Hand-over note: air-driven rehabilitation glove, left hand

I visited a maker of supports and therapy aids. It wants a pneumatic glove that opens and closes a weak left hand after a stroke, with a portable pump unit and a mirror glove through which the healthy right hand can lead. Patients will use it at home, indoors and on bare skin. Volume is 30,000 kits a year.

The firm cuts, sews and bonds textiles, moulds and machines plastics, does light metalwork and assembles electronics. Its suppliers cover castings, springs, turned parts, print and packaging. Its repair bench wants to change a leaking finger drive without unpicking cloth.

**Movement**
- Bend each finger 160° and the thumb 100°, summed over the joints, and straighten them again.
- Carry a slack finger, taken as 0.1 kg at the tip, palm down.
- Full stroke in about 5 s at the fastest setting, with slower and gentler steps.
- A helper can take any finger out of the exercise by hand. That control must survive 0.5 N m.

**Fit**
- Fingers up to 62 mm round, thumb 68, little finger 54; left wrist 150 to 190.
- Right hand up to 175 mm round.

**Safety**
- Air never above 0.8 bar. Whatever shares it among the fingers must hold 1 bar.
- Stopping, or a flat battery, must release the hand.

**Carrying**
- At most 250 g on the hand.
- Pump unit at most 300 g and 135 × 90 × 50 mm, wearable on an upper arm about 250 mm round.
- Three hours on a charge at 2.8 W average, charged through USB-C.
- One carton holds everything, with the charging lead and a 60 mm exercise ball. Limits are 420 × 340 × 130 mm including any handle, and 2.2 kg.

## Design

**What a finger asks for**

The load is small but sits far out. With a long finger straight, its first driven joint is about 65 mm from the loaded tip, so 0.1 kg asks 0.1 × 9.81 × 0.065 = 0.064 N m. Palm down, opening has to lift that and closing only a curled tip. Air has to drive both, because a weak hand opens no better than it closes.

A pressure bladder with a return spring would need only one air direction. But a spring that still gives 0.07 N m on a straight finger takes at least as much from the closing stroke. I expect only about 0.06 N m there, so nothing would be left. I choose bellows on the back of each finger. Pressure lengthens them and curls the finger; suction shortens them and straightens it. The finger is the strut, so each one goes into a stall with a closed tip.

The bellows measure 18 mm over the crests and 12.4 mm in the valleys. At mid-wall the mean diameter is 14.6 mm, which gives 167 mm². Their axis runs 11 mm above the cloth and the joint bends 2 mm below its surface, so the lever is 13 mm. At the top step's 65 kPa that is 10.9 N × 13 mm = 0.14 N m, and at −60 kPa 0.13 N m. The folds' own stiffness takes part of it. My estimate for the weakest end of a stroke is 0.09 N m in opening and 0.06 in closing, still to be tested.

Four folds fit between clips 22.5 mm apart. Long fingers get four bending knuckles of 45°, 180° in all. The thumb gets two of 43° and a 24° swing at its root, 110°. The little finger gets three of 45° and two root groups of 22.5°.

**Making a thin tube and sewing it to cloth**

A chain blown in one piece would have no joints. But a blown wall thins with diameter: 0.6 mm in the valleys would leave about 0.4 mm on the crests. I injection-mould short lengths in TPU of 80 Shore A, with a 0.6 mm wall. One knuckle tool then fills 17 places in every glove. The inner crests are 16.8 mm and the bore 11.2 mm, so a length must stretch by half to be puffed off its core, which this grade can do.

Each length has a 4 mm socket behind and a spigot in front. The laps are RF welded, with a hard TPU root connector and a TPU tip cap closing the ends. That makes 29 welds in a glove, the price of this choice, so every chain is leak-tested before it meets cloth.

No needle should come near a 0.6 mm wall, and repair must not mean unpicking. So the holder is two acetal mouldings. A saddle is tacked to the open cloth first. The finished tube is laid in, and a clip snaps over each neck. Pliers just above the saddle's feet release a clip, and a chain comes off whole. The folds pass about 1 mm above the saddle's sewing flanges.

The hand panels are die-cut 2 mm neoprene cloth. The stalls are 1.5 mm stretch cloth shaped on a last to a resting finger, with a gather under each enclosed joint that pays out as the finger straightens. Inside they measure 69 mm round for fingers, 76 for the thumb and 60 for the little finger.

**Sharing out the air**

With pump, valves, battery and housing on the hand, it would carry some 420 g, against 250 g allowed. They go into a separate unit with a 710 mm silicone hose. At the wrist an ABS manifold splits the air five ways.

An electric valve for each finger would be tidy to control. Five at 0.15 A add up to 0.75 A to a unit that already takes 1 A, and with all five on, a 2.4 Ah cell would last 1.4 h. A quarter-turn hand valve in each branch does the job without current. Its acetal plug has a 1° taper and sits 0.05 mm tight on the radius in a softer PP barrel. With both diameters held to ±0.04 mm, any pair is 0.02 to 0.18 mm tight on the diameter.

A plain valve would lock pressure or suction in a finger that is shut off, where no stop could release it. So the plug has a side bore and the barrel a vent, and a shut valve opens its finger to the room. Both are 2.6 mm wide. That way opens at 40° of the turn, before the way from the manifold closes at 46°, so a lever left halfway can't trap the air. At the main bore's 2.2 mm the two would overlap by only about 2°.

Two lugs end the turn. At 0.5 N m each takes 62 N at a 4 mm radius, which bends the barrel's posts to about 20 MPa; PP yields near 30. The levers are 25 mm long and the outlets 16 mm apart, so the valves stand staggered and fanned to let the levers pass.

At 1 bar the manifold's 52.8 × 7.8 mm chamber pulls on its cemented base with 41 N, about 0.2 MPa under its walls.

**The pump unit**

I buy a three-cup diaphragm pump: 3 L/min, +80 and −60 kPa, with a relief valve that opens at 70 kPa. One that opens at 80 could let the pressure pass 0.8 bar at full flow. Two three-way solenoid valves choose whether the glove is filled or emptied. A third valve is open whenever it has no power, so a stop or a flat cell vents every finger whose hand valve is open, from pressure and from suction. The others are open to the room already. The power key cuts the drive rail through its own flip-flop, whatever the controller does. A pressure sensor ends each stroke at the chosen force. The top step ends at 65 kPa, because a knuckle held straight may bow above about 70.

Stacking the 18.6 mm cell under the pump would make the housing about 62 mm deep. Side by side, with the board 0.9 mm above the pump head, it is 120 × 78 mm and 43.3 mm over the keys. The two ABS halves are moulded with 2.4 mm walls and 1° draft. They part at the height of the USB socket, mirror jack, vents and air port, so these openings are notches in the rims and need no slides. Foam holds the pump, valves and cell. The leads have plugs and enough slack for the top to lie beside the shell while they are connected.

**Mirror glove, belt and carton**

The mirror glove is die-cut cloth, 197 mm round inside. A palm switch sits where the fingertips land in a fist, its button sunk 1 mm so that a table cannot press it. About a metre of lead ties the right hand to the unit. It is simple, but it will get in the way.

A belt wraps unit and arm together from 340 to 410 mm; a 250 mm arm with the unit on it needs about 370.

Die-cut foam layers build pockets of three depths in a folded carton of 364 × 280 × 116 mm.

**Order of work**

Cut the panels, tack on the saddles, then close the stalls' side seams. Weld and test the chains, lay them in and clip them down. A valve's plug also snaps in half a turn round, and then leaks to the room when open. So press it in with the side bore facing away from the barrel's vent while the lever lies along the tube, and test each open valve with air. Fit the manifold, valves and hoses, then the strap. In the unit, the plumbed air set goes into the lower shell, the board is screwed to the upper frame, and four screws close it.

**Check against the brief**

- Range: 180° and 110° by geometry, met for each finger alone, with the thumb out of the index's way. When all close together, thumb and index meet at about 60% of the stroke. That stays open: the thumb's root has to stand further out, or the buyer must say whether the two may close in turn.
- Fingertip load: long fingers need about 0.07 N m with the glove's own weight, against an estimated 0.09; to be tested. The little finger's root joint is 90 mm from the load and needs 0.088 N m, plus 0.009 for the glove's weight. Its folds are moulded straight, so on a straight finger their stiffness takes nothing: −60 kPa gives 10 N at 12 mm from the cloth's fold, 0.12 N m, also to be tested.
- Palm down, the thumb's swing carries little weight. With the hand on edge its root would need 0.093 N m against about 0.07, so the leaflet must ask for palm down.
- Stroke in 5 s: missed at full force, and to be tested on the gentler steps. The chains with their hoses and manifold hold about 100 mL straight and 130 mL curled, so going from −60 to +65 kPa takes some 175 mL of free air. That is 3.5 s at the pump's unloaded flow, which falls away towards 80 kPa. At each reversal the controller first opens the vent valve, which brings the glove to room pressure. But at −60 kPa the pump has no flow left, so a stronger one has to be chosen and its current weighed against the three hours; the model doesn't have one.
- Force and speed steps: met, five.
- Finger shut-off: met with the strap open. Closed, it lies over the long fingers' levers; whether they still turn is to be tried, or the strap moved. 0.5 N m: the barrel's posts hold by calculation if both lugs bear alike; one alone would double the 20 MPa, so the lugs' tolerance has to be worked out. The plug's lugs are to be tested, and so are the seal and strength of the plug with its side bore.
- 0.8 bar limit: to be tested. The relief valve opens at 70 kPa, but the pressure may rise further at full flow, and has 10 kPa for that. 1 bar: met by calculation for the manifold, as cemented ABS bears several MPa; the valves and the hoses on their barbs are to be tested at it. A knuckle held straight may bow above about 70 kPa, so the top force step ends at 65. Against 80 kPa that costs 0.03 N m in closing and leaves about 0.06 at full curl, to be tested. Palm down, a curled fingertip lies no more than 26 mm sideways from any joint, so 0.1 kg there asks only 0.025 N m.
- Release on stop or flat cell: met for every finger whose hand valve is open, and by calculation for one that is shut off, which its own valve opens to the room. A long finger has 7 of the 32 groups of folds, so at most 130 × 7 / 32 = 28 mL, and at 65 kPa 28 × 0.65 = 18 mL of free air must leave. Even at 5 kPa the bores pass some 100 mL/s, so it is slack in about 0.2 s. With all five open, 85 mL leaves through two 1.5 mm bores in the air rail, one after the other; that is to be timed.
- Right hand leading: met, as open or close only.
- Fit: met for fingers (69, 76 and 60 mm for 62, 68 and 54), right hand (197 for 175) and wrist; the wrist band closes from 135 to 210 mm, for 150 to 190.
- Mass: about 170 to 210 g of 250 on the hand, 250 g of 300 for the unit and 1.7 kg of 2.2 packed, all estimates, to be weighed. Heavier foam and card could bring the kit near 1.9 kg, still inside.
- Unit size and arm: met, 120 × 78 × 43.3 mm within 135 × 90 × 50, and the belt spans the 370 needed.
- Three hours: 8.9 Wh / 2.8 W = 3.2 h, if pauses hold the average down; to be tested. At a constant 1 A it is 2.4 h. If it falls short, a 3 Ah cell of the same size has to go in.
- USB-C charging: met, at 5 V and 0.3 A in about 6 h at best.
- Repair without unpicking: met, eight clips and a hose free a long finger's chain.
- Carton: met, 364 × 307 × 116 mm with its handle, within 420 × 340 × 130.
- Skin contact: to be tested.
- Volume: not shown. 30,000 kits take 510,000 knuckle lengths and 870,000 welds a year; mould cavities and welding stations have to be worked out.

The tests of the hand valves and of the pressure limit hold up the glove's release, because they protect the patient. The venting must be proven before series production.

design.py (build123d, millimetres) builds the pieces and their assembly, and ends with product, the parts list, where each made piece names the folder of its shop programs. Part 1 of 3:

FILE: design.py
"""Pneumatic rehabilitation glove (left hand) with its pump unit and mirror glove, as packed in the carton."""
import math
from collections import Counter, namedtuple

from build123d import *


# ---- Carton and foam
CARTON_W, CARTON_D, CARTON_H, CARD = 364, 280, 116, 2
LID_W, LID_D, LID_FLAP_H = 339, 268, 78  # shut, the wings span 347 between walls 348 apart, and the tuck passes behind the handle's heads
LID_FLAP_ANGLES = (81, 62)  # right, left
HANDLE_SPAN, HANDLE_Z, HANDLE_OUT, HANDLE_W, HANDLE_T = 92, 71, 27, 14, 1.5
FOAM_W, FOAM_D, FOAM_Y = 342, 270, 1.5  # leaves slots for the lid's wings and tuck
FOAM_BASE, LOWER_T, UPPER_T = 6, 8, 10  # layers that a steel-rule die can cut
LOWER_LAYERS, MIDDLE_LAYERS, UPPER_LAYERS = 4, 2, 4  # pocket depths
GLOVE_FLOOR = CARD + FOAM_BASE
MIRROR_FLOOR = GLOVE_FLOOR + LOWER_LAYERS * LOWER_T
POCKET_FLOOR = MIRROR_FLOOR + MIDDLE_LAYERS * LOWER_T
GLOVE_POCKET = (-162, -124, -34, 122)  # x0, y0, x1, y1
MIRROR_POCKET = (-19, 9, 135, 121)
SPARE_SLOT = (153, 11)
BALL_AT, BALL_D, BALL_POCKET_D, SPIKE_H, SPIKES = (126, -64), 60, 65, 5, 180
LEAFLET = (60, 105, 0.5)

# ---- Bellows chains
PITCH, CLIP_L, FOLDS, BACK_GROUPS = 22.5, 7, 4, 3  # from clip to clip; three groups of folds lie on the hand
CREST_D, VALLEY_D, CREST_LAND, VALLEY_LAND = 18, 12.4, 1.4, 0.7
BELLOWS_WALL = 0.6  # TPU of 80 Shore A
BORE_D = VALLEY_D - 2 * BELLOWS_WALL
NECK_D, LAP_D, LAP_L, LAP_PLAY = 14, 12.6, 4, 0.04  # a chain is welded to one tube at the laps in its necks
AXIS_H = 11  # of the bellows above the cloth
CLIP_W, SEAT_D, FOOT_W, FOOT_H, ROOT_D = 16, 13.8, 20, 4.5, 18
LATCH_W, LATCH_Z, LATCH_L, LATCH_BARB, LATCH_PLAY, CRADLE_L = 4, -8.5, 2, 0.6, 0.1, 3  # a clip's legs snap into its saddle
HORN_Z, HORN_TIP, HORN_LEAN, RAMP_H = -4, 0.5, 9, 1.4  # the cradle's horns back the clip, and a ramp leads each barb in
FLANGE_L, FLANGE_T, HEEL_L, STITCH_D, STITCH_X = 2.8, 1, 5.5, 1.2, (-6, -3.4, 3.4, 6)  # a saddle's sewing flanges
REST = 25  # degrees by which a knuckle's folds are bent at rest
FOLD_L = PITCH - CLIP_L
FOLD_R = FOLD_L / math.radians(REST)
LEG = CLIP_L / 2 + FOLD_R * math.tan(math.radians(REST / 2))
CURL_R = LEG / math.tan(math.radians(REST / 2))
CLOTH, THIN_CLOTH = 2, 1.5
BACK_R = CURL_R - AXIS_H  # of the cloth on a resting finger
Stall = namedtuple("Stall", "wide high knuckles mouth")  # outside; the mouth lies so many knuckles beyond the last clip on the hand
FINGER_STALL, THUMB_STALL, LITTLE_STALL = Stall(25, 21, 4, 0.5), Stall(27, 23, 2, -0.5), Stall(22, 19, 3, 0.5)  # 69, 76 and 60 round inside
SHOULDER_R, STALL_SEAM, HINGE_DEPTH, TIP_L = 3.5, 5.5, 2, 1.5
GATHER, GATHER_LEAN = 4.5, 30  # height and flank of the fold under each joint
THREAD_T, TAPE_T, TAPE_W, HOOK_L, LOOP_L = 0.45, 1, 28, 18, 70  # hook and loop tapes

# ---- Hand: the cloth's top is z = 0, the fingers point along +y
HAND_AT, HAND_PITCH, HAND_ROLL = (-94, -12, 71), 6, 12
WRIST_END, WRIST_X, WRIST_FRONT = -93, (-34, 26), -52
THUMB_EDGE, THUMB_Y, THUMB_DROP, THUMB_SKIRT = 38, (-40, -12), 19, 46
THUMB_ROLL, THUMB_DIP, THUMB_SPLAY = 78, 18, 24  # its back faces outward; it points down; suction swings it out from the hand until its first folds close
LITTLE_FOLD, LITTLE_STEP, LITTLE_LEDGE = 105, 1.5, 21
SEAM_Y = (28, 24)  # between black and orange cloth: at the index, at the ring finger
ROOTS = {"index": (20, -2.5, 1), "middle": (0.5, 4.5, 8), "ring": (-22.5, -5, 11)}  # x, y, spread
FINGER_CURL, THUMB_CURL = 180, 110  # summed over a chain
STRAP_W, SLEEVE_L, SLEEVE_SKEW = 30, 61, 7
WRIST_BAND, WRIST_ENDS = (-6, -74, 36, 66, 50), -9  # x, y, width, across, high; it closes at 135 to 210 round, and is packed at 175

# ---- Manifold, valves and tubes
MANIFOLD_AT, MANIFOLD_YAW = (-6.5, -74), 6
COVER_L, COVER_W, COVER_H, COVER_WALL = 61, 32, 15, 1.6
CHAMBER_L, CHAMBER_W, CHAMBER_H, PLATE = 56, 11, 12.5, 1.6
OUTLET_X, INLET_X, OUTLET_Z = (24, 8, -8, -24), (-4, 4), 8
PEGS = ((0, 10.5), (-14, -10), (14, -10))
BARB_D, BARB_L, BARB_BORE = 5, 6.5, 2.2  # for tube of 4 mm bore
TUBE_BORE, HOSE_D = 4, 7  # one hose for all branches; it would fold flat at a radius of 9.3
# The valves stand staggered and fanned on their soft tubes, so that the levers pass each other at any setting, and each points on to its finger, so that no tube kinks:
# x, y, z from the manifold, yaw, pitch, roll
VALVE_ROW = {"index": (28.5, 37.5, 8.5, -16, 4, 12), "middle": (11, 35, OUTLET_Z, -8, 0, 2), "ring": (OUTLET_X[2], 30, OUTLET_Z, 0, 0, -9), "little": (-28, 31.5, 5, 14, -12, -34)}
BARREL_D, PLUG_D, BARREL_Z, LEVER_L, HUB_D, LEVER_Z = 10.2, 5.5, (-6, 4), 25, 10, (7.5, 11)
WING_TIP, WING_ROOT, VALVE_L = 3.4, 5.8, BARREL_D / 2 + BARB_L

# ---- Pump unit: its bottom is z = 0
UNIT_AT, UNIT_YAW = (29.5, -62.5), 1.5
UNIT_L, UNIT_W, UNIT_R, RIM = 120, 78, 15, 2
UNIT_H, SPLIT_Z, WALL, RIB, DRAFT = 43, 34, 2.4, 1.5, 1
FILM, KEY_D, KEY_RISE, KEY_Y = 0.3, 16, 0.4, (0, 19, 38)  # speed, force, power
DECK_Z, DECK_T = UNIT_H - FILM - 0.1, 2
BOARD_Z, BOARD_T, BOARD_W, BOARD_Y = 31.6, 1.6, 55, (-14, 57)
TOWERS = [(side * x, y) for x, y in ((12.5, 49.5), (24, -49.5)) for side in (-1, 1)]
BOARD_BOSSES = [(-23, 4), (23, 4)]
SCREW_SEAT = BOARD_Z - 1.6
USB_X, JACK_X, VENT_X, VENT_L = 0, -21.5, 18, 8
SOCKET_X = {"pump": -21, "fill valve": -11, "suction valve": -1, "vent valve": 9, "cell": 20.5}
SENSOR_AT, SENSOR_H = (-22, 22), 10  # under the board
LAMP_X, LAMP_Y, LAMP_PITCH, LAMP_D, STEPS = 24.5, 36, 5, 3, 5  # one lamp for each step; unlit, the smoked face hides them
LAMPS = [(LAMP_X, LAMP_Y + ((STEPS - 1) / 2 - k) * LAMP_PITCH) for k in range(STEPS)]
SOCKET_Y = BOARD_Y[0] + 0.9  # of their mouths
PUMP_Z, MOTOR_D, MOTOR_Y, HEAD_D, PUMP_PAD = 17.2, 24.4, (12, 43), 27, 3  # 370 motor
PORT_X, PORT_Z, PORT_Y = 6.8, 10.9, -22  # the pump's two ports
CRADLE_Y = (19, 36)
CELL_AT, CELL_D, CELL_L, TAPE = (26, -18.5, 12.8), 18.6, 68, 1  # protected 18650
SOLENOID, SOLENOID_NOSE, VENT_VALVE_L, RAIL_Y = (13, 22, 15), 4.5, 15, -33.5
SOLENOID_X = {"fill valve": -PORT_X, "suction valve": PORT_X, "vent valve": PORT_X + SOLENOID[0] + RIB + 0.6}
AIR_BORE, AIR_D, NIPPLE_D, NIPPLE_L, SHORT_TUBE = 3, 5, 3.4, 5.5, 12  # inner tubes

# ---- Mirror glove, belt and lead
MIRROR_Y, MIRROR_X, MIRROR_W, MIRROR_H, MIRROR_R = 50, (27, 130), 75, 40, 12  # 197 round inside
WRAP_X, STUB_X, STUB_W, STUB_H, STUB_R, BINDING, BINDING_T = (30, 115), (-3, 34), 34.4, 28, 8, 7, 1
WRAP_SEAM = BINDING + 2.2  # from the wrap's edge to its row of stitches
TONGUE_W, MIRROR_SEAM, THUMB_HOLE, THUMB_HOLE_AT = 35, 23, (24, 36), (95, -11)  # all on the palm side
SWITCH_AT, SWITCH_D, SWITCH_H, BUTTON_D, BUTTON_SUNK, LEAD_SLOT_X = (76, 11), 21, 5.5, 15, 1, 96  # where the fingertips land in a fist
BELT_W, BELT_T, BELT_HOOK, BELT_LOOP = 38, 3, (104.5, 110.5), (31, 108.5)
LEAD_D = 3

MIN_Z = (Align.CENTER, Align.CENTER, Align.MIN)
MAX_Z = (Align.CENTER, Align.CENTER, Align.MAX)


def point(place, x=0, y=0, z=0):
    return tuple((place * Pos(x, y, z)).position)


def way(place, x=0, y=0, z=0):
    return tuple((place * Pos(x, y, z)).position - place.position)


def across(y):
    """The plane square to Y at y, facing +Y; its x is X and its y is -Z."""
    return Plane((0, y, 0), x_dir=(1, 0, 0), z_dir=(0, 1, 0))


# ======== Folded cloth and card
# A pattern is an outline, anticlockwise, of corners (x, y) or (x, y, radius). A Flap between two corners hangs on that edge:
# its own outline starts at its root, with y pointing outward. A positive angle folds up.
Flap = namedtuple("Flap", "angle radius outline")
Pattern = namedtuple("Pattern", "outline thickness plane", defaults=[Plane.XY])


def flaps(plane, outline, thickness):
    """Each flap of an outline, with the half length of its root, and the plane at a share of its fold."""
    for k, flap in enumerate(outline):
        if isinstance(flap, Flap):
            a, b = (plane.from_local_coords(c[:2]) for c in (outline[k - 1], outline[(k + 1) % len(outline)]))
            root = Plane((a + b) / 2, x_dir=a - b, z_dir=plane.z_dir).location
            centre = thickness + flap.radius if flap.angle > 0 else -flap.radius
            yield flap, (a - b).length / 2, lambda share, r=root, c=centre, f=flap: Plane(r * Pos(0, 0, c) * Rot(f.angle * share, 0, 0) * Pos(0, 0, -c))


def fold(outline, thickness, plane):
    """Adds a panel, its folds and its flaps to the part being built."""
    corners = [c for c in outline if not isinstance(c, Flap)]
    with BuildSketch(plane) as panel:
        Polygon(*[c[:2] for c in corners], align=None)
        for x, y, radius in (c for c in corners if len(c) == 3):
            fillet(panel.vertices().sort_by_distance((x, y, 0))[0], radius)
    extrude(panel.sketch, amount=thickness, dir=plane.z_dir)
    for flap, half, turned in flaps(plane, outline, thickness):
        left, right = flap.outline[-1][0], flap.outline[0][0]

        def section(share):
            x0, x1 = -half + share * (left + half), half + share * (right - half)
            return Face(Wire.make_polygon([turned(share).from_local_coords(c) for c in ((x0, 0, 0), (x1, 0, 0), (x1, 0, thickness), (x0, 0, thickness))]))

        if math.isclose(right, half, abs_tol=1e-6) and math.isclose(left, -half, abs_tol=1e-6):
            centre = turned(0).from_local_coords((0, 0, thickness + flap.radius if flap.angle > 0 else -flap.radius))
            revolve(section(0), Axis(centre, turned(0).x_dir * math.copysign(1, flap.angle)), abs(flap.angle))
        else:
            loft([section(k / 8) for k in range(9)])
        fold(flap.outline, thickness, turned(1))


def facet(pattern, *path):
    """The top face of a flap, found by the flaps' numbers from the first panel on."""
    outline, thickness, plane = pattern
    for k in path:
        flap, _, turned = list(flaps(plane, outline, thickness))[k]
        outline, plane = flap.outline, turned(1)
    return plane.location * Pos(0, 0, thickness)


def tab(width, length, *further):
    """A rectangular flap's outline, with a further flap at its end."""
    return [(width / 2, 0), (width / 2, length), *further, (-width / 2, length), (-width / 2, 0)]


def band(corners, thickness, width=0):
    """A strip with its width along Y, whose middle runs through corners (x, z, inside radius); (x, z, radius, y0, y1) where its edges wander."""
    corners = [c if len(c) == 5 else (*c, -width / 2, width / 2) for c in corners]
    runs = [Vector(b[0] - a[0], 0, b[1] - a[1]) for a, b in zip(corners, corners[1:])]
    turns = [0, *(math.degrees(math.atan2(u.X * v.Z - u.Z * v.X, u.dot(v))) for u, v in zip(runs, runs[1:])), 0]
    setback = [(c[2] + thickness / 2) * math.tan(math.radians(abs(a) / 2)) for c, a in zip(corners, turns)]
    further = []
    for k in reversed(range(len(runs))):
        (y0, y1), (y2, y3) = corners[k][3:], corners[k + 1][3:]
        middle, length = (y0 + y1) / 2, runs[k].length - setback[k] - setback[k + 1]
        outline = [(middle - y0, 0), (middle - y2, length), *further, (middle - y3, length), (middle - y1, 0)]
        further = [Flap(turns[k], corners[k][2], outline)]
    up = Vector(0, -1, 0).cross(runs[0].normalized())
    return Pattern(outline, thickness, Plane(Vector(corners[0][0], middle, corners[0][1]) - up * thickness / 2, x_dir=(0, -1, 0), z_dir=up))


def ring(wide, high, radius, thickness, width, seam=0):
    """A band closed to a flat ring of these outside sizes, with its seam underneath at x = seam."""
    x, z, r, gap = (wide - thickness) / 2, (high - thickness) / 2, radius - thickness, 0.25
    return band([(seam + gap, -z, 0), (x, -z, r), (x, z, r), (-x, z, r), (-x, -z, r), (seam - gap, -z, 0)], thickness, width)


def folded(pattern):
    with BuildPart() as piece:
        fold(*pattern)
    return piece.part


# ======== Glove: cloth
def along_finger(name, x, y):
    """A point of the hand, given from a finger's root."""
    return point(Pos(ROOTS[name][:2]) * Rot(0, 0, ROOTS[name][2]), x, y)[:2]


def mitre(depth):
    """From a clip's middle to the middle of the next knuckle, at this depth under the cloth's top."""
    return (CURL_R - AXIS_H - depth) * math.tan(math.radians(REST / 2))


KNUCKLE_Y = BACK_GROUPS * PITCH


def mouth_y(stall):
    """From a chain's root to the seam that joins its stall to the hand."""
    return KNUCKLE_Y + BACK_R * math.sin(math.radians(stall.mouth * REST))


STALL_Y, WEB_Y = mouth_y(FINGER_STALL), KNUCKLE_Y - 1  # where the stalls start, and the notches between them
LITTLE_ROOT_Y, LITTLE_SEAM_Y = -6, 39  # along the ring finger
LITTLE_Y = (LITTLE_ROOT_Y - 10, LITTLE_ROOT_Y + 1.5 * PITCH)  # the little finger's ledge ends at its first hinge
SEAM = [(THUMB_EDGE, SEAM_Y[0]), (-25, SEAM_Y[1]), along_finger("ring", -10, LITTLE_SEAM_Y)]
THUMB_SLANT = math.tan(math.radians(THUMB_DIP))


def hand_base_pattern():
    """The thumb's root stands on a flap that hangs down to the strap; the little finger's on a ledge parallel to the back."""
    thumb, little, back = (THUMB_Y[1] - THUMB_Y[0]) / 2, (LITTLE_Y[1] - LITTLE_Y[0]) / 2, THUMB_SKIRT * THUMB_SLANT
    hem = Flap(THUMB_ROLL, 2, tab(2 * thumb, 5))
    thumb_flap = Flap(-THUMB_ROLL - HAND_ROLL, 2, [(thumb, 0), (thumb + back, THUMB_SKIRT), hem, (back - thumb, THUMB_SKIRT), (-thumb, 0)])
    ledge = Flap(LITTLE_FOLD, 2, tab(2 * little, LITTLE_LEDGE))
    outline = [(WRIST_X[0], WRIST_END, 8), (WRIST_X[1], WRIST_END, 8), (WRIST_X[1], THUMB_Y[0]), thumb_flap, (WRIST_X[1], THUMB_Y[1]),
               (WRIST_X[1], THUMB_Y[1] + 3), (THUMB_EDGE, THUMB_Y[1] + 15, 8), *SEAM, along_finger("ring", -10, LITTLE_Y[1]), Flap(-LITTLE_FOLD, 2, tab(2 * little, LITTLE_STEP, ledge)),
               along_finger("ring", -10, LITTLE_Y[0]), along_finger("ring", -10, LITTLE_Y[0] - 6), (WRIST_X[0] + 6, WRIST_FRONT), (WRIST_X[0], WRIST_FRONT - 6)]
    return Pattern(outline, CLOTH, Plane.XY.offset(-CLOTH))


BACK_EDGE = [(THUMB_EDGE + 3, SEAM_Y[0] + 12), along_finger("index", FINGER_STALL.wide / 2 - 0.5, WEB_Y)]


def glove_back_pattern():
    """It runs out in a tongue for each long finger."""
    half, names = FINGER_STALL.wide / 2 - 1.5, list(ROOTS)
    webs = [tuple((Vector(along_finger(a, 0, WEB_Y)) + Vector(along_finger(b, 0, WEB_Y))) / 2)[:2] for a, b in zip(names, names[1:])]
    tongues = [[along_finger(name, x, STALL_Y) for x in (half, -half)] for name in names]
    outline = [*reversed(SEAM), (THUMB_EDGE + 2.5, SEAM_Y[0] + 1, 2), (*BACK_EDGE[0], 8), BACK_EDGE[1], *tongues[0], (*webs[0], 0.5), *tongues[1], (*webs[1], 0.5), *tongues[2]]
    return Pattern(outline, CLOTH, Plane.XY.offset(-CLOTH))


def panel_pattern(stall, hinge_y):
    """Carries a chain from its first hinge to the stall. Only its rear edge is sewn to the hand."""
    x, rear, front = stall.wide / 2 - 2, hinge_y + 0.05, mouth_y(stall) + (stall.mouth < 0) * 0.2
    return Pattern([(-x, rear), (x, rear), (x, front), (-x, front)], CLOTH, Plane.XY.offset(-CLOTH))


def thumb_panel_pattern():
    return panel_pattern(THUMB_STALL, PITCH / 2)


def little_panel_pattern():
    return panel_pattern(LITTLE_STALL, LITTLE_Y[1] - LITTLE_ROOT_Y)


def on_finger(angle):
    """A place on the back of a resting finger, so many degrees beyond its stall's mouth."""
    return Pos(0, 0, -BACK_R) * Rot(-angle, 0, 0) * Pos(0, 0, BACK_R)


FINGER_AXIS = Axis((0, 0, -BACK_R), (-1, 0, 0))


def stall_turn(stall):
    return (stall.knuckles - stall.mouth) * REST


def stall_form(stall, wall=0, past=0):
    """A resting finger with a flat back, a round tip and a gather under each joint: the stall's outside, or the inside of that wall."""
    r, middle, turn = stall.wide / 2 - wall, stall.wide / 2 - stall.high, stall_turn(stall)
    with BuildSketch(Plane.XZ) as section:
        with BuildLine():
            Polyline((r, middle), (r, -wall), (-r, -wall), (-r, middle))
            ThreePointArc((-r, middle), (0, middle - r), (r, middle))
        make_face()
        fillet(section.vertices().group_by(Axis.Y)[-1], SHOULDER_R - wall)
    with BuildPart() as tip:
        revolve(section.sketch.split(Plane.YZ), Axis.Z, 180)
        extrude(section.sketch, amount=TIP_L, dir=(0, -1, 0))
    with BuildPart() as gather:
        rim, land = r - 0.4, 0.25 + (THIN_CLOTH - wall) * math.tan(math.radians(45 - GATHER_LEAN / 2))
        foot = land + (GATHER + 0.5) * math.tan(math.radians(GATHER_LEAN))
        with BuildSketch():
            Polygon((0, -foot), (rim - GATHER - 0.5, -foot), (rim, -land), (rim, land), (rim - GATHER - 0.5, foot), (0, foot), align=None)
        revolve(axis=Axis.Y)
    with BuildPart() as form:
        revolve(section.sketch, FINGER_AXIS, turn)
        if past:
            extrude(section.sketch, amount=past, dir=(0, -1, 0))
        with Locations(on_finger(turn) * Pos(0, TIP_L)):
            add(tip.part)
        with Locations([on_finger(k * REST) * Pos(0, 0, middle - GATHER - 0.4) * Rot(0, -90, 0) for k in range(1, math.ceil(turn / REST))]):
            add(gather.part)
    return form.part


def make_stall(stall):
    """One piece of stretch cloth for each finger. It is folded over the fingertip, and lies open until its saddles are sewn on; then a zigzag seam closes each side."""
    # The finger goes to the closed end, and is the strut against which suction pulls. The gathers pay out as it straightens, and the back stretches as it curls
    # The cloth is shaped on a last to the resting finger, instead of being cut flat
    with BuildPart() as sleeve:
        add(stall_form(stall))
        add(stall_form(stall, THIN_CLOTH, 1), mode=Mode.SUBTRACT)
        with BuildSketch(Plane.XZ) as seams:
            with Locations((0, -STALL_SEAM)):
                Rectangle(stall.wide + 2, 0.2)
        revolve(axis=FINGER_AXIS, revolution_arc=stall_turn(stall), mode=Mode.SUBTRACT)
        extrude(on_finger(stall_turn(stall)) * seams.sketch, amount=2 - stall.wide / 2, mode=Mode.SUBTRACT)
    return sleeve.part


WRIST_R, OVERLAP = 17, CLOTH + 2 * TAPE_T  # between the middles of two ends that lie on each other's tapes
ON_TAPE = (CLOTH + TAPE_T) / 2  # from the middle of a band to that of its tape


def wrist_band_pattern():
    """Wraps the wrist; its inner end runs on up the thumb's side with the loop tape."""
    _, _, width, wide, high = WRIST_BAND
    x, top, inner = wide / 2, -1.5 * CLOTH, OVERLAP - high
    return band([(x - OVERLAP, -22, 0), (x - OVERLAP, inner, WRIST_R - OVERLAP), (-x, inner, WRIST_R), (-x, top, WRIST_R), (x, top, WRIST_R), (x, -high, WRIST_R), (WRIST_ENDS, -high, 0)], CLOTH, width)


def wrist_loop_pattern():
    """Runs from the band's inner end under the wrist, and up the little finger's side."""
    _, _, _, wide, high = WRIST_BAND
    right, left, z = wide / 2 - OVERLAP + ON_TAPE, -wide / 2 - ON_TAPE, OVERLAP - high - ON_TAPE
    return band([(right, -22.5, 0), (right, z, WRIST_R - OVERLAP + CLOTH), (left, z, WRIST_R + CLOTH), (left, -WRIST_R - 2 * CLOTH, 0)], TAPE_T, TAPE_W)


HAND = Pos(HAND_AT) * Rot(HAND_PITCH, 0, 0) * Rot(0, -HAND_ROLL, 0)
STRAP = Pos(0, *HAND_AT[1:]) * Rot(HAND_PITCH, 0, 0)
STRAP_BOTTOM = point(STRAP.inverse() * HAND * facet(hand_base_pattern(), 0, 0))[2] - 1.5 * CLOTH - OVERLAP  # its inner end is sewn under the thumb flap's hem
STRAP_LEFT, STRAP_KNEE, STRAP_RIGHT = -151, -121, -36
STRAP_TOP = (32, 24)  # at the right corner, at the knee
STRAP_FRONT = (-23.5, -13.5)
STRAP_ENDS, STRAP_LOOP_UP = (-126, -102), 42  # inner and outer end, and the loop tape's rise; it closes at 245 to 350 round, and is packed loose
SLEEVE_X = -85


def strap_pattern():
    """Wraps the hand over the valves; it narrows beside the little finger."""
    right, knee = ((y - STRAP_W, y) for y in STRAP_FRONT)
    waist, inner = (knee[1] - 19, knee[1] - 2), STRAP_BOTTOM + OVERLAP
    return band([(STRAP_ENDS[0], inner, 0, *right), (STRAP_RIGHT, inner, 6, *right), (STRAP_RIGHT, STRAP_TOP[0], 6, *right), (STRAP_KNEE, STRAP_TOP[1], 8, *knee),
                 (STRAP_LEFT, -2, 10, *waist), (STRAP_LEFT, STRAP_BOTTOM, 16, *right), (STRAP_ENDS[1], STRAP_BOTTOM, 0, *right)], CLOTH)


def strap_loop_pattern():
    """Runs from the strap's inner end under the palm, and up the thumb's side."""
    x, z = STRAP_RIGHT + ON_TAPE, STRAP_BOTTOM + OVERLAP - ON_TAPE
    return band([(STRAP_ENDS[0], z, 0), (x, z, 6 + CLOTH), (x, z + STRAP_LOOP_UP, 0)], TAPE_T, TAPE_W)


def strap_sleeve_pattern():
    return ring(STRAP_W + 5.6, CLOTH + 2 * THIN_CLOTH + 1.2, 2 * THIN_CLOTH, THIN_CLOTH, SLEEVE_L)


def tape_pattern(length):
    return Pattern([(x * length / 2, y * TAPE_W / 2, 2) for x, y in ((-1, -1), (1, -1), (1, 1), (-1, 1))], TAPE_T)


def make_hand_base():
    return folded(hand_base_pattern())


def make_glove_back():
    return folded(glove_back_pattern())


def make_thumb_panel():
    return folded(thumb_panel_pattern())


def make_little_panel():
    return folded(little_panel_pattern())


def make_wrist_band():
    return folded(wrist_band_pattern())


def make_strap():
    return folded(strap_pattern())


def make_strap_loop():
    return folded(strap_loop_pattern())


def make_strap_sleeve():
    return folded(strap_sleeve_pattern())


def make_tape(length):
    return folded(tape_pattern(length))


def make_wrist_loop():
    return folded(wrist_loop_pattern())


def make_thread(stitches, step, reach, tack=0):
    """Zigzag stitches along X across a seam, with a bar tack of that length at each end."""
    with BuildPart() as thread:
        with BuildSketch():
            line = [((k - stitches / 2) * step, reach * (-1) ** k) for k in range(stitches + 1)]
            Polygon(*[(x, y - step / 2) for x, y in line], *[(x, y + step / 2) for x, y in reversed(line)], align=None)
            if tack:
                with Locations((line[0][0], 0), (line[-1][0], 0)):
                    Rectangle(tack, 2 * reach + step + 0.6)
        extrude(amount=THREAD_T)
    return thread.part


def make_stall_seam(stall):
    """Zigzag stitches along both sides of a stall. They run on round its tip, and over its back at the mouth and at the last knuckle."""
    turn, step, reach = stall_turn(stall), 1.6, 0.9
    stitches = round(math.radians(turn) * (BACK_R - STALL_SEAM) / step)
    edge = lambda shift: [point(on_finger(turn * k / stitches), z=reach * (-1) ** k + shift - STALL_SEAM)[1:] for k in range(stitches + 1)]
    with BuildPart() as thread:
        with BuildSketch(*[Plane.YZ.offset(side * (stall.wide + THREAD_T) / 2) for side in (-1, 1)]):
            Polygon(*edge(-0.5), *reversed(edge(0.5)), align=None)
        extrude(amount=THREAD_T / 2, both=True)
        with BuildSketch(Plane.XZ) as over:
            with Locations((0, -stall.high / 2)):
                RectangleRounded(stall.wide + 2 * THREAD_T, stall.high + 2 * THREAD_T, SHOULDER_R + THREAD_T)
                RectangleRounded(stall.wide, stall.high, SHOULDER_R, mode=Mode.SUBTRACT)
            split(bisect_by=across(-reach - STALL_SEAM))
        revolve(axis=FINGER_AXIS, revolution_arc=1.5)
        revolve(on_finger(turn - REST / 2) * over.sketch, FINGER_AXIS, 1.5)
        with BuildSketch(Plane(on_finger(turn) * Pos(0, 0, -STALL_SEAM))):
            SlotCenterToCenter(2 * TIP_L, stall.wide + 2 * THREAD_T, rotation=90)
            SlotCenterToCenter(2 * TIP_L, stall.wide, rotation=90, mode=Mode.SUBTRACT)
            split(bisect_by=across(-step))
        extrude(amount=THREAD_T, both=True)
    return thread.part


def make_knuckle_stitch():
    """A bar tack in each pair of holes of two flanges that face each other, joined by two runs of stitches across the knuckle."""
    ends = [on_finger(side * REST / 2) * Rot(0, 0, 90 + 90 * side) for side in (-1, 1)]
    row, edge = stitch_holes()[-1][1], CLIP_L / 2 + FLANGE_L
    below, above = [(row, FLANGE_T), (edge + 0.1, FLANGE_T), (edge + 0.6, -0.6)], [(edge + 1, THREAD_T - 0.6), (edge + 0.5, FLANGE_T + THREAD_T), (row, FLANGE_T + THREAD_T)]
    with BuildPart() as thread:
        with BuildSketch(*[Plane.YZ.offset(x) for x in (STITCH_X[0], STITCH_X[-1])]):
            Polygon(*[point(ends[k], 0, *at)[1:] for k, side in ((0, below), (1, below[::-1]), (1, above[::-1]), (0, above)) for at in side], align=None)
        extrude(amount=THREAD_T, both=True)
        with Locations([end * Pos(sum(pair) / 2, row, FLANGE_T) for end in ends for pair in (STITCH_X[:2], STITCH_X[2:])]):
            Box(STITCH_X[1] - STITCH_X[0] + STITCH_D, 2 * THREAD_T, THREAD_T, align=MIN_Z)
    return thread.part


# ======== Glove: bellows chains. A chain runs along +y, with z = 0 on the bellows' axis.
def chain_plane(s):
    """The plane across a knuckle's bellows, s along it from the middle of its first clip."""
    run = min(max(s - CLIP_L / 2, 0), FOLD_L)
    return Plane(Pos(0, CLIP_L / 2, -FOLD_R) * Rot(-REST * run / FOLD_L, 0, 0) * Pos(0, s - CLIP_L / 2 - run, FOLD_R) * Rot(-90, 0, 0))


def bellows_rings(groups, wall=0, past=0):
    """(s, shift along the axis, radius) of the skin, or of the inside of that wall."""
    step, root, crest, tip, valley = FOLD_L / FOLDS, VALLEY_D / 2 - wall, CREST_D / 2 - wall, CREST_LAND / 2, VALLEY_LAND / 2
    lean = math.atan((step / 2 - tip - valley) * (1 - CREST_D / 2 / FOLD_R) / (CREST_D - VALLEY_D) * 2)  # of the steepest flanks, inside a knuckle's curve
    shift = wall * (1 - math.sin(lean)) / math.cos(lean)
    shoulder, neck = (LAP_L / 2, root) if wall else (-LAP_L / 2, NECK_D / 2)
    rings = [(shoulder, 0, neck)]
    for start in (group * PITCH + CLIP_L / 2 for group in range(groups)):
        rings += [] if wall else [(start - 0.3, 0, neck)]
        for s in (start + k * step for k in range(FOLDS)):
            rings += [(s + valley, shift, root), (s + step / 2 - tip, shift, crest), (s + step / 2 + tip, -shift, crest), (s + step - valley, -shift, root)]
        rings += [] if wall else [(start + FOLD_L + 0.3, 0, neck)]
    return rings + [(groups * PITCH + shoulder + past, 0, neck)]


def lap_spigot():
    """The inner half of a welded lap, along +Z from z = 0, not yet bored. It slips into the next socket, up to its shoulder."""
    with BuildPart() as spigot:
        Cylinder((LAP_D - LAP_PLAY) / 2, LAP_L, align=MIN_Z)
        chamfer(spigot.edges().sort_by(Axis.Z)[-1], 0.3)
    return spigot.part


def bellows_form(groups, bent=False, wall=0, past=0):
    rings, plane = bellows_rings(groups, wall, past), chain_plane if bent else across
    with BuildPart() as form:
        if bent:
            loft([Face(Wire.make_circle(r, plane(s).offset(shift))) for s, shift, r in rings], ruled=True)
        else:
            with BuildSketch():
                Polygon((0, rings[0][0]), *[(r, s + shift) for s, shift, r in rings], (0, rings[-1][0]), align=None)
            revolve(axis=Axis.Y)
        if wall:
            with Locations(plane(LAP_L / 2)):
                Cylinder(LAP_D / 2, LAP_L + past, align=MAX_Z)
        else:
            with Locations(plane(rings[-1][0])):
                add(lap_spigot())
    return form.part


def make_bellows(groups=BACK_GROUPS, bent=False):
    """Three groups of folds for the back of the hand, with thick necks between them, a socket behind and a spigot in front."""
    with BuildPart() as bellows:
        add(bellows_form(groups, bent))
        add(bellows_form(groups, bent, BELLOWS_WALL, 1), mode=Mode.SUBTRACT)
    return bellows.part


def make_short_bellows():
    """One straight group of folds, for the little finger's side of the hand."""
    return make_bellows(1)


def make_knuckle_bellows():
    """One group of folds, moulded to the curve of a resting finger."""
    return make_bellows(1, bent=True)


def stitch_holes(front=FLANGE_L):
    """Two pairs in each flange, 1.3 from its end; the tacks lie beside the lowest line of the folds."""
    return [(x, y) for y in (1.3 - CLIP_L / 2 - FLANGE_L, CLIP_L / 2 + front - 1.3) for x in STITCH_X]


FOOT_Z, LEDGE_X, SLOT_W, SLOT_DRAFT = FOOT_H - AXIS_H, CLIP_W / 2 + LATCH_PLAY, LATCH_W + 3 * LATCH_PLAY, 0.6


def latch_slots():
    """A slot for each leg of a clip. Outside, a ramp leads the barb under a ledge. Inside, it leaves a horn that backs the clip, with room below for the leg to spring."""
    horn, mouth, recess, ledge = (SEAT_D - LATCH_PLAY) / 2, LEDGE_X + LATCH_BARB, LEDGE_X + LATCH_BARB + LATCH_PLAY, LATCH_Z + LATCH_PLAY / 2
    with BuildPart() as slots:
        with BuildSketch(Plane.XZ):
            Polygon((horn - (AXIS_H + HORN_Z) * math.tan(math.radians(HORN_LEAN)), -AXIS_H), (recess, -AXIS_H), (recess, ledge), (LEDGE_X, ledge), (LEDGE_X, FOOT_Z - RAMP_H),
                    (mouth, FOOT_Z), (mouth, HORN_Z + HORN_TIP), (horn - 0.3, HORN_Z + HORN_TIP), (horn, HORN_Z), align=None)
            mirror(about=Plane.YZ)
        extrude(amount=SLOT_W, both=True)
        with BuildSketch(Plane.XY.offset(-AXIS_H)):
            Rectangle(FOOT_W, SLOT_W)
        extrude(amount=AXIS_H, taper=SLOT_DRAFT, mode=Mode.INTERSECT)
    return slots.part


def make_saddle(front=FLANGE_L):
    """Is tacked to the flat cloth like a button, before the bellows comes. It cradles a neck, and takes a clip's legs in its two feet."""
    foot = FOOT_W / 4
    with BuildPart() as saddle:
        with BuildSketch(Plane.XY.offset(-AXIS_H)):
            with Locations((0, (front - FLANGE_L) / 2)):
                RectangleRounded(CLIP_W, CLIP_L + FLANGE_L + front, 1.5)
        extrude(amount=FLANGE_T, taper=DRAFT)
        with BuildSketch(Plane.XY.offset(-AXIS_H)):
            with GridLocations(FOOT_W - foot, 0, 2, 1):
                RectangleRounded(foot, CLIP_L, 0.6)
        extrude(amount=FOOT_H, taper=DRAFT)
        with BuildSketch(Plane.XY.offset(-AXIS_H)):
            Rectangle(CLIP_W, CRADLE_L)
        extrude(amount=AXIS_H + HORN_Z + HORN_TIP, taper=DRAFT)
        if front > FLANGE_L:
            with BuildSketch(Plane.XY.offset(-AXIS_H)):  # a rib stiffens the heel
                Rectangle(CRADLE_L, CLIP_L / 2 + front - 0.5, align=(Align.CENTER, Align.MIN))
            extrude(amount=2 * FLANGE_T, taper=DRAFT)
        roots = saddle.edges().filter_by_position(Axis.Z, FLANGE_T - AXIS_H - 0.01, FLANGE_T - AXIS_H + 0.01)
        fillet(roots.filter_by(lambda edge: edge.is_interior), 0.4)
        Cylinder(SEAT_D / 2, CLIP_L, rotation=(90, 0, 0), mode=Mode.SUBTRACT)
        add(latch_slots(), mode=Mode.SUBTRACT)
        with Locations([(*at, -AXIS_H) for at in stitch_holes(front)]):
            Cylinder(STITCH_D / 2, FLANGE_T, align=MIN_Z, mode=Mode.SUBTRACT)
    return saddle.part


def make_end_saddle():
    """At a chain's ends one flange is drawn out to a heel, so that the bellows' push can't tip it."""
    return make_saddle(HEEL_L)


def arch(wide, foot, y=0):
    """Round above the axis, with straight sides down to z = foot."""
    with BuildSketch(Plane.XZ.offset(-y)) as outline:
        with BuildLine():
            Polyline((-wide / 2, 0), (-wide / 2, foot), (wide / 2, foot), (wide / 2, 0))
            ThreePointArc((wide / 2, 0), (0, wide / 2), (-wide / 2, 0))
        make_face()
    return outline.sketch


def make_clip(band_d=CLIP_W):
    """A band that is pushed down over a neck, between two folds, until its legs snap into the saddle.
    A hand's grip bears on the saddle's horns and leaves it latched; pliers just above the feet let it go."""
    inner, outer, shoulder, end = SEAT_D / 2, CLIP_W / 2, FOOT_H - AXIS_H + LATCH_PLAY, LATCH_Z - LATCH_L
    with BuildPart() as clip:
        with BuildSketch(Plane.XZ):
            Polygon((inner, shoulder + 1), (inner, end), (outer - 0.4, end), (outer + LATCH_BARB, LATCH_Z - 0.3), (outer + LATCH_BARB, LATCH_Z), (outer, LATCH_Z), (outer, shoulder + 1), align=None)
            mirror(about=Plane.YZ)
        extrude(amount=LATCH_W / 2, both=True, taper=0.6)
        extrude(arch(band_d, shoulder) - arch(SEAT_D, end), amount=CLIP_L / 2, both=True, taper=0.6)
    return clip.part


def make_root_clip():
    """A thicker band, recessed behind for the root connector's flange."""
    with BuildPart() as clip:
        add(make_clip(ROOT_D))
        extrude(arch(CLIP_W + 0.2, -AXIS_H, -LAP_L / 2), amount=CLIP_L, dir=(0, -1, 0), mode=Mode.SUBTRACT)
    return clip.part


def barb(length=BARB_L, d=BARB_D, step=0.3):
    """A hose barb along +Z from z = 0, not yet bored."""
    with BuildPart() as nipple:
        with BuildSketch(Plane.XZ):
            Polygon((0, 0), (d / 2 - step, 0), (d / 2 - step, length - 3), (d / 2, length - 3), (d / 2, length - 2.4), (d / 2 - 2 * step + 0.05, length), (0, length), align=None)
        revolve(axis=Axis.Z)
    return nipple.part


def make_root_connector():
    """Closes the chain's rear end, and carries the barb for its tube."""
    # TPU of 60 Shore D
    with BuildPart() as root:
        with Locations(across(-LAP_L / 2)):
            Cylinder(CLIP_W / 2, (CLIP_L - LAP_L) / 2, align=MAX_Z)
            add(lap_spigot())
            Cone(BORE_D / 2 - 0.7, BORE_D / 2 - 0.6, LAP_L, align=MIN_Z, mode=Mode.SUBTRACT)
        with Locations(Plane.XZ.offset(CLIP_L / 2)):
            add(barb())
        with Locations(Plane.XZ):
            Cone(BARB_BORE / 2 + 0.12, BARB_BORE / 2, CLIP_L / 2 + BARB_L, align=MIN_Z, mode=Mode.SUBTRACT)
    return root.part


def make_tip_cap():
    """Closes the chain's front end; the rim of its dome bears on the last clip."""
    mouth, rim = -LAP_L / 2, CLIP_L / 2
    with BuildPart() as cap:
        with BuildSketch():
            with BuildLine():
                Polyline((0, rim + 2.2), (0, rim), (BORE_D / 2 - 0.1, rim), (BORE_D / 2, -mouth), (LAP_D / 2, -mouth), (LAP_D / 2, mouth), (NECK_D / 2, mouth), (NECK_D / 2, rim),
                         (CLIP_W / 2, rim), (CLIP_W / 2, rim + 1))
                TangentArc((0, rim + 2.2), (CLIP_W / 2, rim + 1), tangent=(1, 0))
            make_face()
        revolve(axis=Axis.Y)
    return cap.part


# ======== Glove: valves, manifold and tubes
LUG_SPAN, LUGS = 30, (0, 180)  # degrees of the plug's stop lugs, and where they stand
PLUG_GRIP, END_PLAY = 0.05, 0.15  # the plug is this much tight on the radius in its softer barrel
SEAT_LIMITS = (-0.04, 0.04)  # on the diameters of plug and seat: any plug seals in any barrel
ROOM_BORE = 2.6  # of the plug's side bore and the barrel's vent; wide enough that no position of the lever closes a finger off from both ways
LIP_R, LIP_H, CATCH, CATCH_L = 2.35, 1.5, 0.3, 1.6  # the barrel's lip, and the barbs that snap under it
PRONG_Z, PRONG_W, PRONG_GAP = -2.4, 2.8, 2.2  # the plug's split foot


def sector(plane, r0, r1, start, span, height):
    """A piece of a ring that stands on a plane."""
    with BuildPart() as arc:
        with BuildSketch(Plane(plane.location * Rot(0, 0, start) * Rot(90, 0, 0))):
            with Locations((r0, 0)):
                Rectangle(r1 - r0, height, align=Align.MIN)
        revolve(axis=Axis(plane.origin, plane.z_dir), revolution_arc=span)
    return arc.part


def plug_r(z):
    return PLUG_D / 2 + z * math.tan(math.radians(DRAFT))


def plug():
    """A slight taper that seals, and two prongs whose barbs pass the seat freely and snap under the barrel's lip."""
    catch, neck = BARREL_Z[0] - END_PLAY, LIP_R - 0.05
    with BuildPart() as stem:
        with BuildSketch(Plane.XZ):
            Polygon((0, catch - CATCH_L), (LIP_R - 0.4, catch - CATCH_L), (LIP_R + CATCH, catch - 0.3), (LIP_R + CATCH, catch), (neck, catch), (neck, PRONG_Z - 0.4),
                    (plug_r(PRONG_Z) + PLUG_GRIP, PRONG_Z), (plug_r(LEVER_Z[0]) + PLUG_GRIP, LEVER_Z[0]), (0, LEVER_Z[0]), align=None)
        revolve(axis=Axis.Z)
        with BuildSketch(Plane.XZ):
            with Locations((0, PRONG_Z - 0.1 - PLUG_D)):
                SlotOverall(2 * PLUG_D, PRONG_GAP, rotation=90)
        extrude(amount=PLUG_D, both=True, mode=Mode.SUBTRACT)
        with Locations([(0, side * (PRONG_W + PLUG_D) / 2, PRONG_Z - 0.4) for side in (-1, 1)]):
            Box(2 * PLUG_D, PLUG_D, 2 * PLUG_D, align=MAX_Z, mode=Mode.SUBTRACT)
    return stem.part


def make_valve_body():
    """A three-way stopcock's barrel between two barbs, with a vent in its side; the gaps in its collar end the quarter turn."""
    with BuildPart() as body:
        with BuildSketch():
            Circle(BARREL_D / 2)
        extrude(amount=LEVER_Z[0] - END_PLAY, taper=DRAFT)
        extrude(body.faces().sort_by(Axis.Z)[0], amount=-BARREL_Z[0], taper=DRAFT)
        for side in (0, 180):
            with Locations(Rot(0, 0, side) * across(BARREL_D / 2 - 1).location):
                add(barb(BARB_L + 1))
        add([sector(Plane.XY.offset(BARREL_Z[1]), 1, BARREL_D, a - LUG_SPAN / 2, 90 + LUG_SPAN, 4) for a in LUGS], mode=Mode.SUBTRACT)
        with BuildSketch(Plane.XZ):  # lip, seat and lead-in
            seat, mouth = BARREL_Z[0] + LIP_H + 1, BARREL_Z[1]
            Polygon((0, BARREL_Z[0]), (LIP_R, BARREL_Z[0]), (LIP_R + 0.02, seat - 1), (plug_r(seat), seat), (plug_r(mouth - 0.6), mouth - 0.6),
                    (plug_r(mouth) + 0.3, mouth), (plug_r(LEVER_Z[0]) + 0.3, LEVER_Z[0]), (0, LEVER_Z[0]), align=None)
        revolve(axis=Axis.Z, mode=Mode.SUBTRACT)
        with Locations(across(0), Plane.XZ):
            Cone(BARB_BORE / 2 - 0.06, BARB_BORE / 2 + 0.06, VALVE_L, align=MIN_Z, mode=Mode.SUBTRACT)
        with Locations(Plane((0, 0, 0), z_dir=(-1, 0, 0))):  # the vent to the room; the plug covers it while the valve is open
            Cone(ROOM_BORE / 2 - 0.03, ROOM_BORE / 2 + 0.03, BARREL_D / 2 + 1, align=MIN_Z, mode=Mode.SUBTRACT)
    return body.part


def make_valve_lever():
    """The plug with its two wings; open when they lie along the tube. When they lie across it, the finger is open to the room."""
    lug_z = BARREL_Z[1] + 2 * END_PLAY
    with BuildPart() as lever:
        with BuildSketch(Plane.XY.offset(LEVER_Z[0])) as wings:
            half = [(WING_TIP / 2, -LEVER_L / 2), (WING_ROOT / 2, 0), (WING_TIP / 2, LEVER_L / 2)]
            Polygon(*half, *[(-x, -y) for x, y in half], align=None)
            fillet([corner for corner in wings.vertices() if abs(corner.Y) > 1], 1.2)
        extrude(amount=LEVER_Z[1] - LEVER_Z[0], taper=DRAFT)
        with Locations((0, 0, LEVER_Z[0])):
            Cone(HUB_D / 2, HUB_D / 2 - 0.1, LEVER_Z[1] - LEVER_Z[0], align=MIN_Z)
        add(plug())  # greased, and pressed in until it snaps, its side bore facing away from the barrel's vent while the wings lie along the tube
        add([sector(Plane.XY.offset(lug_z), PLUG_D / 2 - 0.5, HUB_D / 2 - 0.05, a - LUG_SPAN / 2, LUG_SPAN, LEVER_Z[0] - lug_z) for a in LUGS])
        with Locations((0, 0, LEVER_Z[1])):
            Cone(2.2, 2.8, 2, align=MAX_Z, mode=Mode.SUBTRACT)
            Cone(1.4, 1.6, LEVER_Z[1] - 2.2, align=MAX_Z, mode=Mode.SUBTRACT)
        Cylinder(BARB_BORE / 2, PLUG_D + 1, rotation=(90, 0, 0), mode=Mode.SUBTRACT)
        with Locations(Plane.YZ.offset(0.8)):  # the side bore, which faces the finger's barb after the quarter turn
            Cylinder(ROOM_BORE / 2, PLUG_D / 2, align=MIN_Z, mode=Mode.SUBTRACT)
    return lever.part


PEG_D, PEG_L = 2.4, 4


def make_manifold_base():
    # closes the chamber and carries the cover
    with BuildPart() as base:
        with BuildSketch():
            SlotOverall(COVER_L - 2 * COVER_WALL - 0.4, COVER_W - 2 * COVER_WALL - 0.4)
        extrude(amount=PLATE, taper=DRAFT)
        with BuildSketch(Plane.XY.offset(PLATE)):  # locates the chamber, and holds the cement
            RectangleRounded(CHAMBER_L - 2 * COVER_WALL - 0.4, CHAMBER_W - 2 * COVER_WALL - 0.4, 2.2)
            RectangleRounded(CHAMBER_L - 2 * COVER_WALL - 3, CHAMBER_W - 2 * COVER_WALL - 3, 0.9, mode=Mode.SUBTRACT)
        extrude(amount=1.2)
        with Locations([(*at, PLATE) for at in PEGS]):  # cemented into the cover's bosses
            Cone(PEG_D / 2 - 0.12, PEG_D / 2 - 0.16, PEG_L, align=MIN_Z)
        chamfer(base.edges().group_by(Axis.Z)[-1], 0.3)
    return base.part


def chamber_room(below=0):
    with BuildPart() as room:
        with BuildSketch(Plane.XY.offset(PLATE)) as mouth:
            RectangleRounded(CHAMBER_L - 2 * COVER_WALL, CHAMBER_W - 2 * COVER_WALL, 2.4)
        extrude(amount=CHAMBER_H - COVER_WALL - PLATE, taper=DRAFT)
        fillet(room.edges().group_by(Axis.Z)[-1], 0.8)
        if below:
            extrude(room.faces().sort_by(Axis.Z)[0], amount=below)
    return room.part


CHAMBER_PORTS = [Pos(x, 0, OUTLET_Z) for x in OUTLET_X] + [Pos(x, 0, OUTLET_Z) * Rot(0, 0, 180) for x in INLET_X]


def make_manifold_chamber():
    # four outlets in front; the inlet and the thumb's outlet behind
    with BuildPart() as chamber:
        with BuildSketch(Plane.XY.offset(OUTLET_Z)) as waist:
            RectangleRounded(CHAMBER_L + 0.2, CHAMBER_W + 0.2, 4)
        extrude(amount=CHAMBER_H - OUTLET_Z, taper=DRAFT)
        extrude(waist.sketch, amount=PLATE - OUTLET_Z, taper=DRAFT)
        fillet(chamber.edges().group_by(Axis.Z)[-1], 1.6)
        for port in CHAMBER_PORTS:
            with Locations(port * across(CHAMBER_W / 2 - 1).location):
                add(barb(BARB_L + 1))
            with Locations(port * across(1).location):
                Cylinder(BARB_BORE / 2, CHAMBER_W + BARB_L, align=MIN_Z, mode=Mode.SUBTRACT)
        add(chamber_room(), mode=Mode.SUBTRACT)
    return chamber.part


def cover_form(wall=0):
    with BuildPart() as form:
        with BuildSketch():
            SlotOverall(COVER_L - 2 * wall, COVER_W - 2 * wall)
        extrude(amount=COVER_H - wall, taper=DRAFT)
        fillet(form.edges().group_by(Axis.Z)[-1], 2.6 - wall)
    return form.part


def cover_notches():
    """One for each tube in front, one for both hoses behind."""
    with BuildPart() as room:
        r = HOSE_D / 2 + 0.3
        for spans, y in (([(x, x) for x in OUTLET_X], 1), ([INLET_X], -1)):
            with BuildSketch(Plane.XZ) as notches:
                for x0, x1 in spans:
                    Polygon((x0 - r - 0.6, 0), (x1 + r + 0.6, 0), (x1 + r, OUTLET_Z + r), (x0 - r, OUTLET_Z + r), align=None)
                fillet(notches.vertices().group_by(Axis.Y)[-1], r - 0.4)
            extrude(amount=COVER_W, dir=(0, y, 0))
        top = OUTLET_Z + r
        for side in (-1, 1):  # the outer notches run out through the round ends, and leave no feather edge
            with BuildSketch(Plane.YZ.offset(side * OUTLET_X[0])):
                Polygon((4.6, 0), (COVER_W, 0), (COVER_W, top), (5.2, top), align=None)
            extrude(amount=side * 10)
    return room.part


def make_manifold_cover():
    boss_h = COVER_H - COVER_WALL - PLATE
    with BuildPart() as cover:
        add(cover_form())
        add([cover_form(COVER_WALL), cover_notches()], mode=Mode.SUBTRACT)
        with Locations([(*at, PLATE) for at in PEGS]):
            Cone(PEG_D / 2 + 1, PEG_D / 2 + 1.12, boss_h, align=MIN_Z)
            Cone(PEG_D / 2, PEG_D / 2 - 0.12, boss_h, align=MIN_Z, mode=Mode.SUBTRACT)
    return cover.part


def soft_tube(path, d, bore):
    with BuildPart() as tube:
        with BuildSketch(Plane(path[0] @ 0, z_dir=path[0] % 0)):
            Circle(d / 2)
            Circle(bore / 2, mode=Mode.SUBTRACT)
        sweep(path=Wire(path))
    return tube.part


def tube_path(start, end, through=(), grip=BARB_L - 0.5):
    """From one barb to another. start and end stand at the barbs' tips, with +y pointing out of them."""
    a, b, out, into = Vector(point(start)), Vector(point(end)), Vector(way(start, y=1)), Vector(way(end, y=-1))
    if not through and out.cross(b - a).length < 0.01:
        return [Edge.make_line(a - out * grip, b + into * grip)]
    reach = 0.36 * (b - a).length
    free = Edge.make_spline([a, *map(Vector, through), b], [out, into], scale=False) if through else Edge.make_bezier(a, a + out * reach, b - into * reach, b)
    spans = math.ceil(free.length / 100)
    return [Edge.make_line(a - out * grip, a), *(free.trim(k / spans, (k + 1) / spans) for k in range(spans)), Edge.make_line(b, b + into * grip)]


def hose(start, end, through=()):
    return soft_tube(tube_path(start, end, through), HOSE_D, TUBE_BORE)

def straight_tube(length, d, bore):
    with BuildPart() as tube:
        with BuildSketch(across(0)):
            Circle(d / 2)
            Circle(bore / 2, mode=Mode.SUBTRACT)
        extrude(amount=length)
    return tube.part


# Where the chains lie. Each has one straight bellows on the hand, then a bellows and a hinge for each knuckle.
# The thumb also swings at its root. The little finger starts further back, so two of its straight groups bend with it.
Chain = namedtuple("Chain", "root curl stall")  # curl: from straight to shut, at each knuckle
KNUCKLE_CURL = FINGER_CURL / FINGER_STALL.knuckles
LITTLE_ROOT_CURL = (FINGER_CURL - LITTLE_STALL.knuckles * KNUCKLE_CURL) / 2
LIFT = Pos(0, 0, AXIS_H)
THUMB_JOINT = Pos(THUMB_DROP * THUMB_SLANT - (THUMB_Y[1] - THUMB_Y[0]) / 2, THUMB_DROP) * Rot(0, 0, 90 - THUMB_DIP)  # on the flap's front edge
CHAINS = {
    "thumb": Chain(HAND * facet(hand_base_pattern(), 0) * THUMB_JOINT * Pos(0, -PITCH / 2) * LIFT, (THUMB_CURL - THUMB_SPLAY) / THUMB_STALL.knuckles, THUMB_STALL),
    **{name: Chain(HAND * Pos(x, y) * Rot(0, 0, spread) * LIFT, KNUCKLE_CURL, FINGER_STALL) for name, (x, y, spread) in ROOTS.items()},
    "little": Chain(HAND * facet(hand_base_pattern(), 1, 0) * Pos(LITTLE_ROOT_Y - sum(LITTLE_Y) / 2, FOOT_W / 2) * Rot(0, 0, -90) * LIFT, KNUCKLE_CURL, LITTLE_STALL),
}
KNUCKLE_STEP = Pos(0, LEG, 0) * Rot(-REST, 0, 0) * Pos(0, LEG, 0)


def stations(chain):
    """The places of root connector, clips and tip cap."""
    places = [chain.root * Pos(0, k * PITCH, 0) for k in range(BACK_GROUPS + 1)]
    for _ in range(chain.stall.knuckles):
        places.append(places[-1] * KNUCKLE_STEP)
    return places


STATIONS = {name: stations(chain) for name, chain in CHAINS.items()}
BACKWARD = Rot(0, 0, 180)
MANIFOLD = HAND * Pos(MANIFOLD_AT) * Rot(0, 0, MANIFOLD_YAW)
BARB_TIP = Pos(0, CHAMBER_W / 2 + BARB_L, 0)
VALVES = {
    "thumb": CHAINS["thumb"].root * Pos(0, -35, 0) * Rot(0, 8, 0),
    **{name: MANIFOLD * Pos(at) * Rot(0, 0, yaw) * Rot(pitch, roll, 0) for name, (*at, yaw, pitch, roll) in VALVE_ROW.items()},
}
THUMB_LOOP = [(-87.5, -115, 67.5), (-68.5, -118.5, 67), (-55.5, -105, 68)]
HOSE_COIL = [(-100, -111, 64.5), (-89.5, -119, 58), (-66, -115, 45), (-48, -95, 35), (-43, -60, 29.5), (-48, -22, 26), (-88, 0, 25), (-132, -4, 30), (-155, -26, 38), (-157, -55, 46),
             (-152, -87, 50), (-134, -113, 50), (-108, -119, 44), (-88, -105, 41), (-80, -76, 41), (-75, -44, 45), (-73, -14, 54), (-72, 12, 65),
             (-65, 31, 72), (-53, 44, 84), (-58, 62, 100), (-76, 84, 109.5), (-98, 101, 107.5)]
HOSE_END = Pos(-112, 108, 105) * Rot(0, 0, -113)


def make_link_tube(name):
    return hose(MANIFOLD * CHAMBER_PORTS[list(VALVE_ROW).index(name)] * BARB_TIP, VALVES[name] * BACKWARD * Pos(0, VALVE_L, 0))


def make_branch_tube(name):
    return hose(VALVES[name] * Pos(0, VALVE_L, 0), CHAINS[name].root * BACKWARD * Pos(0, CLIP_L / 2 + BARB_L, 0))


def make_thumb_loop():
    return hose(MANIFOLD * CHAMBER_PORTS[-1] * BARB_TIP, VALVES["thumb"] * BACKWARD * Pos(0, VALVE_L, 0), THUMB_LOOP)


def make_main_hose():
    return hose(MANIFOLD * CHAMBER_PORTS[-2] * BARB_TIP, HOSE_END, HOSE_COIL)


# ======== Pump unit
def unit_outline(inset, z=SPLIT_Z):
    with BuildSketch(Plane.XY.offset(z)) as outline:
        RectangleRounded(UNIT_W - 2 * inset, UNIT_L - 2 * inset, UNIT_R - inset)
    return outline.sketch


def shell_form(wall=0):
    with BuildPart() as form:
        extrude(unit_outline(wall), amount=wall - SPLIT_Z, taper=DRAFT)
        fillet(form.edges().group_by(Axis.Z)[0], 3.5 - wall)
    return form.part


def frame_room():
    with BuildPart() as room:
        extrude(unit_outline(WALL), amount=DECK_Z - DECK_T - SPLIT_Z, taper=DRAFT)
        extrude(unit_outline(WALL / 2 - 0.1), amount=2, taper=DRAFT)  # takes the shell's lip
    return room.part


PORT_R, PORT_FLANGE_R, PORT_RECESS = 5.3, 6.2, 0.8


def unit_openings():
    # USB window, jack hole, vents and the air port's seat, all on the split
    with BuildPart() as holes:
        with BuildSketch(Plane.XZ.offset(WALL + 0.6 - UNIT_L / 2)):
            with Locations((USB_X, BOARD_Z + BOARD_T + 1.6)):
                RectangleRounded(13.2, 7.4, 2.4)  # clears a USB-C plug's body, 12.35 x 6.5 at most
            with Locations((JACK_X, SPLIT_Z + 0.85)):
                SlotCenterToCenter(1.7, 6.8, rotation=90)  # lets the jack plug's body seat on the socket
        extrude(amount=-5)
        with BuildSketch(Plane.XZ.offset(UNIT_L / 2 + 1)):  # the pump breathes through these
            with Locations([(x * VENT_X, SPLIT_Z) for x in (-1, 1)]):
                SlotOverall(VENT_L, 2)
        extrude(amount=-WALL - 1.6)
        with Locations(Pos(0, 0, SPLIT_Z) * across(-UNIT_L / 2 - 1).location):
            Cylinder(PORT_R + 0.15, WALL + 1.6, align=MIN_Z)
            Cylinder(PORT_FLANGE_R + 0.15, 1 + PORT_RECESS, align=MIN_Z)
    return holes.part


SOLENOIDS = {name: Pos(x, RAIL_Y, PORT_Z) for name, x in SOLENOID_X.items()}
SOLENOID_SEAT = SOLENOID_NOSE - VENT_VALVE_L / 2  # from the top port to the middle of tape and ribs


def counterbores():
    with BuildPart() as bores:
        with Locations(TOWERS):
            Cone(2.7, 2.35, SCREW_SEAT, align=MIN_Z)
    return bores.part
